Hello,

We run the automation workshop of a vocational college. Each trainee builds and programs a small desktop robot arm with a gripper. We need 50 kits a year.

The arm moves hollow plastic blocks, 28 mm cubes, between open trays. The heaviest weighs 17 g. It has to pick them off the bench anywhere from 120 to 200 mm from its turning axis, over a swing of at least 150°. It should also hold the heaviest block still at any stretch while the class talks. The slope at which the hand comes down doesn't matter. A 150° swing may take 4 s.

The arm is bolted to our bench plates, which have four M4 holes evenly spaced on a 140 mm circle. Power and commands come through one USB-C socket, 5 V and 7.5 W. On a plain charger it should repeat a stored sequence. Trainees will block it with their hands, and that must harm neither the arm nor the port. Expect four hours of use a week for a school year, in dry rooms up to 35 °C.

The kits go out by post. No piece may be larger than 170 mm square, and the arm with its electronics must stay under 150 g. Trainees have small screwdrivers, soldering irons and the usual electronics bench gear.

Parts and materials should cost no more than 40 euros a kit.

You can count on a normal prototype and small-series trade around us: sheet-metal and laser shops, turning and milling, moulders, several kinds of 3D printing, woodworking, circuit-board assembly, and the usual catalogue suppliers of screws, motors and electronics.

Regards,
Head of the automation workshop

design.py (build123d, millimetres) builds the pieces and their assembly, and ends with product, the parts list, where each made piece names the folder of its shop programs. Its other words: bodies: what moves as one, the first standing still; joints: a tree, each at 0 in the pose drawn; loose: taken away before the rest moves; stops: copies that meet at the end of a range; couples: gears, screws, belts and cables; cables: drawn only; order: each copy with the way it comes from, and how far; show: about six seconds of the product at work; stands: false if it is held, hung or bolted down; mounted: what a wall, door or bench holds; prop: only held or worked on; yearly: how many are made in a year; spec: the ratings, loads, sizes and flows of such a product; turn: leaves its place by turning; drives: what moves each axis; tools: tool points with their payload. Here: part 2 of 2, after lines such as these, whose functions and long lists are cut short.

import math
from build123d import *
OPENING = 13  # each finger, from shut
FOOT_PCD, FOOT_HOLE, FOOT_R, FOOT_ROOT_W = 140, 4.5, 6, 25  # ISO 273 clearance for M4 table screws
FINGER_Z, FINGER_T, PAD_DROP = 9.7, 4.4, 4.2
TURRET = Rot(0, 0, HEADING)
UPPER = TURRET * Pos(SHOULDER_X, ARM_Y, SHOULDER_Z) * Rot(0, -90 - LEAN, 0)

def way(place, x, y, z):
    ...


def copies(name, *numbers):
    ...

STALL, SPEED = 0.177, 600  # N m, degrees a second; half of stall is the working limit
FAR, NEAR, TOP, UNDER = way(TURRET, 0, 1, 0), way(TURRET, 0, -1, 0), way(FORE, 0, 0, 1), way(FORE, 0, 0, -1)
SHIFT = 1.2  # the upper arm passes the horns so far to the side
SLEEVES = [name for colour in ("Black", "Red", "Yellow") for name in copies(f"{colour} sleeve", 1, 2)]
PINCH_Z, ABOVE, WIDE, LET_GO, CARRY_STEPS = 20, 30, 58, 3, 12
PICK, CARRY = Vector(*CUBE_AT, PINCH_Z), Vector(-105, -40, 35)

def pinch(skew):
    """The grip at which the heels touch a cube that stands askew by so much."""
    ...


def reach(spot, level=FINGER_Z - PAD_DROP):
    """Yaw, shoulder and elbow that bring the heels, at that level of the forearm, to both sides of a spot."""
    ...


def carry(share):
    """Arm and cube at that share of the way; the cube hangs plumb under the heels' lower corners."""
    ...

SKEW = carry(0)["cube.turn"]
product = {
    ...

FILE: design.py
    # Before its horn goes on, a servo tester drives each servo to 1.5 ms, and the horn takes the tooth nearest to the middle of its joint's range.
    # What is left, 9 degrees at most, is stored in the controller as a trim, and comes off one end of that range
    "order": [
        {"group": "turret", "steps": [
            {"put": ["Turret-1"]},
            {"put": ["Yaw servo case-1", "Yaw servo output-1"], "from": FAR, "travel": 20},
            {"put": copies("Ear screw", 1, 2), "from": [0, 0, -1], "travel": 20},
            {"put": ["Servo case-1", "Servo output-1"], "from": [0, 0, 1], "travel": 20},
            {"put": copies("Ear screw", 3, 4), "from": FAR, "travel": 20},
            {"put": ["Single horn-1"], "from": FAR, "travel": 10},
        ]},
        {"group": "forearm", "steps": [
            {"put": ["Forearm-1"]},
            {"put": ["Servo case-2", "Servo output-2"], "from": UNDER, "travel": 20},
            {"put": copies("Ear screw", 5, 6), "from": FAR, "travel": 20},
            {"put": ["Single horn-2"], "from": FAR, "travel": 10},
            {"put": ["Servo case-3", "Servo output-3"], "from": UNDER, "travel": 25},
            {"put": copies("Ear screw", 7, 8), "from": UNDER, "travel": 25},
            {"put": ["Single horn-3"], "from": TOP, "travel": 10},
            {"put": ["Driven finger-1"], "from": TOP, "travel": 15},
            {"put": ["Finger screw-1"], "from": TOP, "travel": 15},
            {"put": ["Idler finger-1"], "from": TOP, "travel": 15},
            {"put": ["Pivot pin-3"], "from": TOP, "travel": 15},
            {"put": ["Pin screw-3"], "from": TOP, "travel": 20},
        ]},
        {"put": ["Base-1"]},
        {"put": ["Cross horn-1"], "from": [0, 0, -1], "travel": 10},
        {"put": ["Horn clamp-1"], "from": [0, 0, -1], "travel": 10},
        {"put": copies("Base screw", 1, 2, 3), "from": [0, 0, -1], "travel": 10},
        {"put": ["@turret"], "from": [0, 0, 1], "travel": 20},
        {"put": ["Shaft screw-1"], "from": [0, 0, -1], "travel": 10},
        {"put": ["Upper arm-1"], "path": [way(UPPER, 0, SHIFT, 0), way(UPPER, 40, 0, 0)]},
        {"put": ["Arm screw-1", "Horn screw-1"], "from": FAR, "travel": 15},
        {"put": ["Pivot pin-1"], "from": NEAR, "travel": 15},
        {"put": ["Pin screw-1"], "from": NEAR, "travel": 20},
        {"put": ["@forearm"], "path": [way(UPPER, 0, -SHIFT, 0), way(UPPER, 40, 0, 0)]},
        {"put": ["Arm screw-2", "Horn screw-2"], "from": FAR, "travel": 15},
        {"put": ["Pivot pin-2"], "from": NEAR, "travel": 15},
        {"put": ["Pin screw-2"], "from": NEAR, "travel": 20},
        # the leads are threaded down the rungs, the sleeves slid over their splices and shrunk, and the cores soldered in
        {"put": SLEEVES, "from": way(TURRET, -1, 0, -1), "travel": 15},
        {"put": ["Controller board-1"], "from": [0, 0, 1], "travel": 20},
        {"put": ["Cube-1"], "from": [0, 0, 1], "travel": 40},
    ],
    "show": [
        {"move": {**reach(PICK + Vector(0, 0, ABOVE), FINGER_Z), "grip": WIDE - OPENING}, "seconds": 1},
        {"move": reach(PICK, FINGER_Z), "seconds": 0.5},
        {"move": {"grip": pinch(SKEW) + 0.5}, "seconds": 0.3},
        {"move": {"grip": pinch(SKEW / 2), "cube.turn": SKEW / 2}, "seconds": 0.15, "steady": True},
        {"move": {"grip": pinch(0), "cube.turn": SKEW}, "seconds": 0.15, "steady": True},
        {"move": {"grip": pinch(0) + LET_GO}, "seconds": 0.1},
        {"move": reach(PICK), "seconds": 0.15},
        {"move": {"grip": pinch(0)}, "seconds": 0.15},
        *[{"move": carry(1 - abs(k) / CARRY_STEPS), "seconds": 0.1, "steady": True} for k in range(1 - CARRY_STEPS, CARRY_STEPS + 1)],
        {"move": {"grip": WIDE - OPENING}, "seconds": 0.3},
        {"move": {"shoulder": 35, "elbow": -70}, "seconds": 0.7},
        {"move": {"yaw": 0, "shoulder": 0, "elbow": 0, "grip": 0}, "seconds": 0.9},
    ],
    # drawn in, the arm stands loose; stretched out it tips, so the user screws the four ears to the table with M4 screws
    "stands": False,
    "mounted": ["Base-1"],
    "spec": {"grams": 115, "volts": 5, "watts": 7.5, "mates": [["Base-1", f"PCD {FOOT_PCD}"]],
             "work": [{"drive": "grip", "by": "motor", "out": "idler", "travel": 60, "newtons": 1000 * STALL / 4, "rated": 1000 * STALL}]},
}
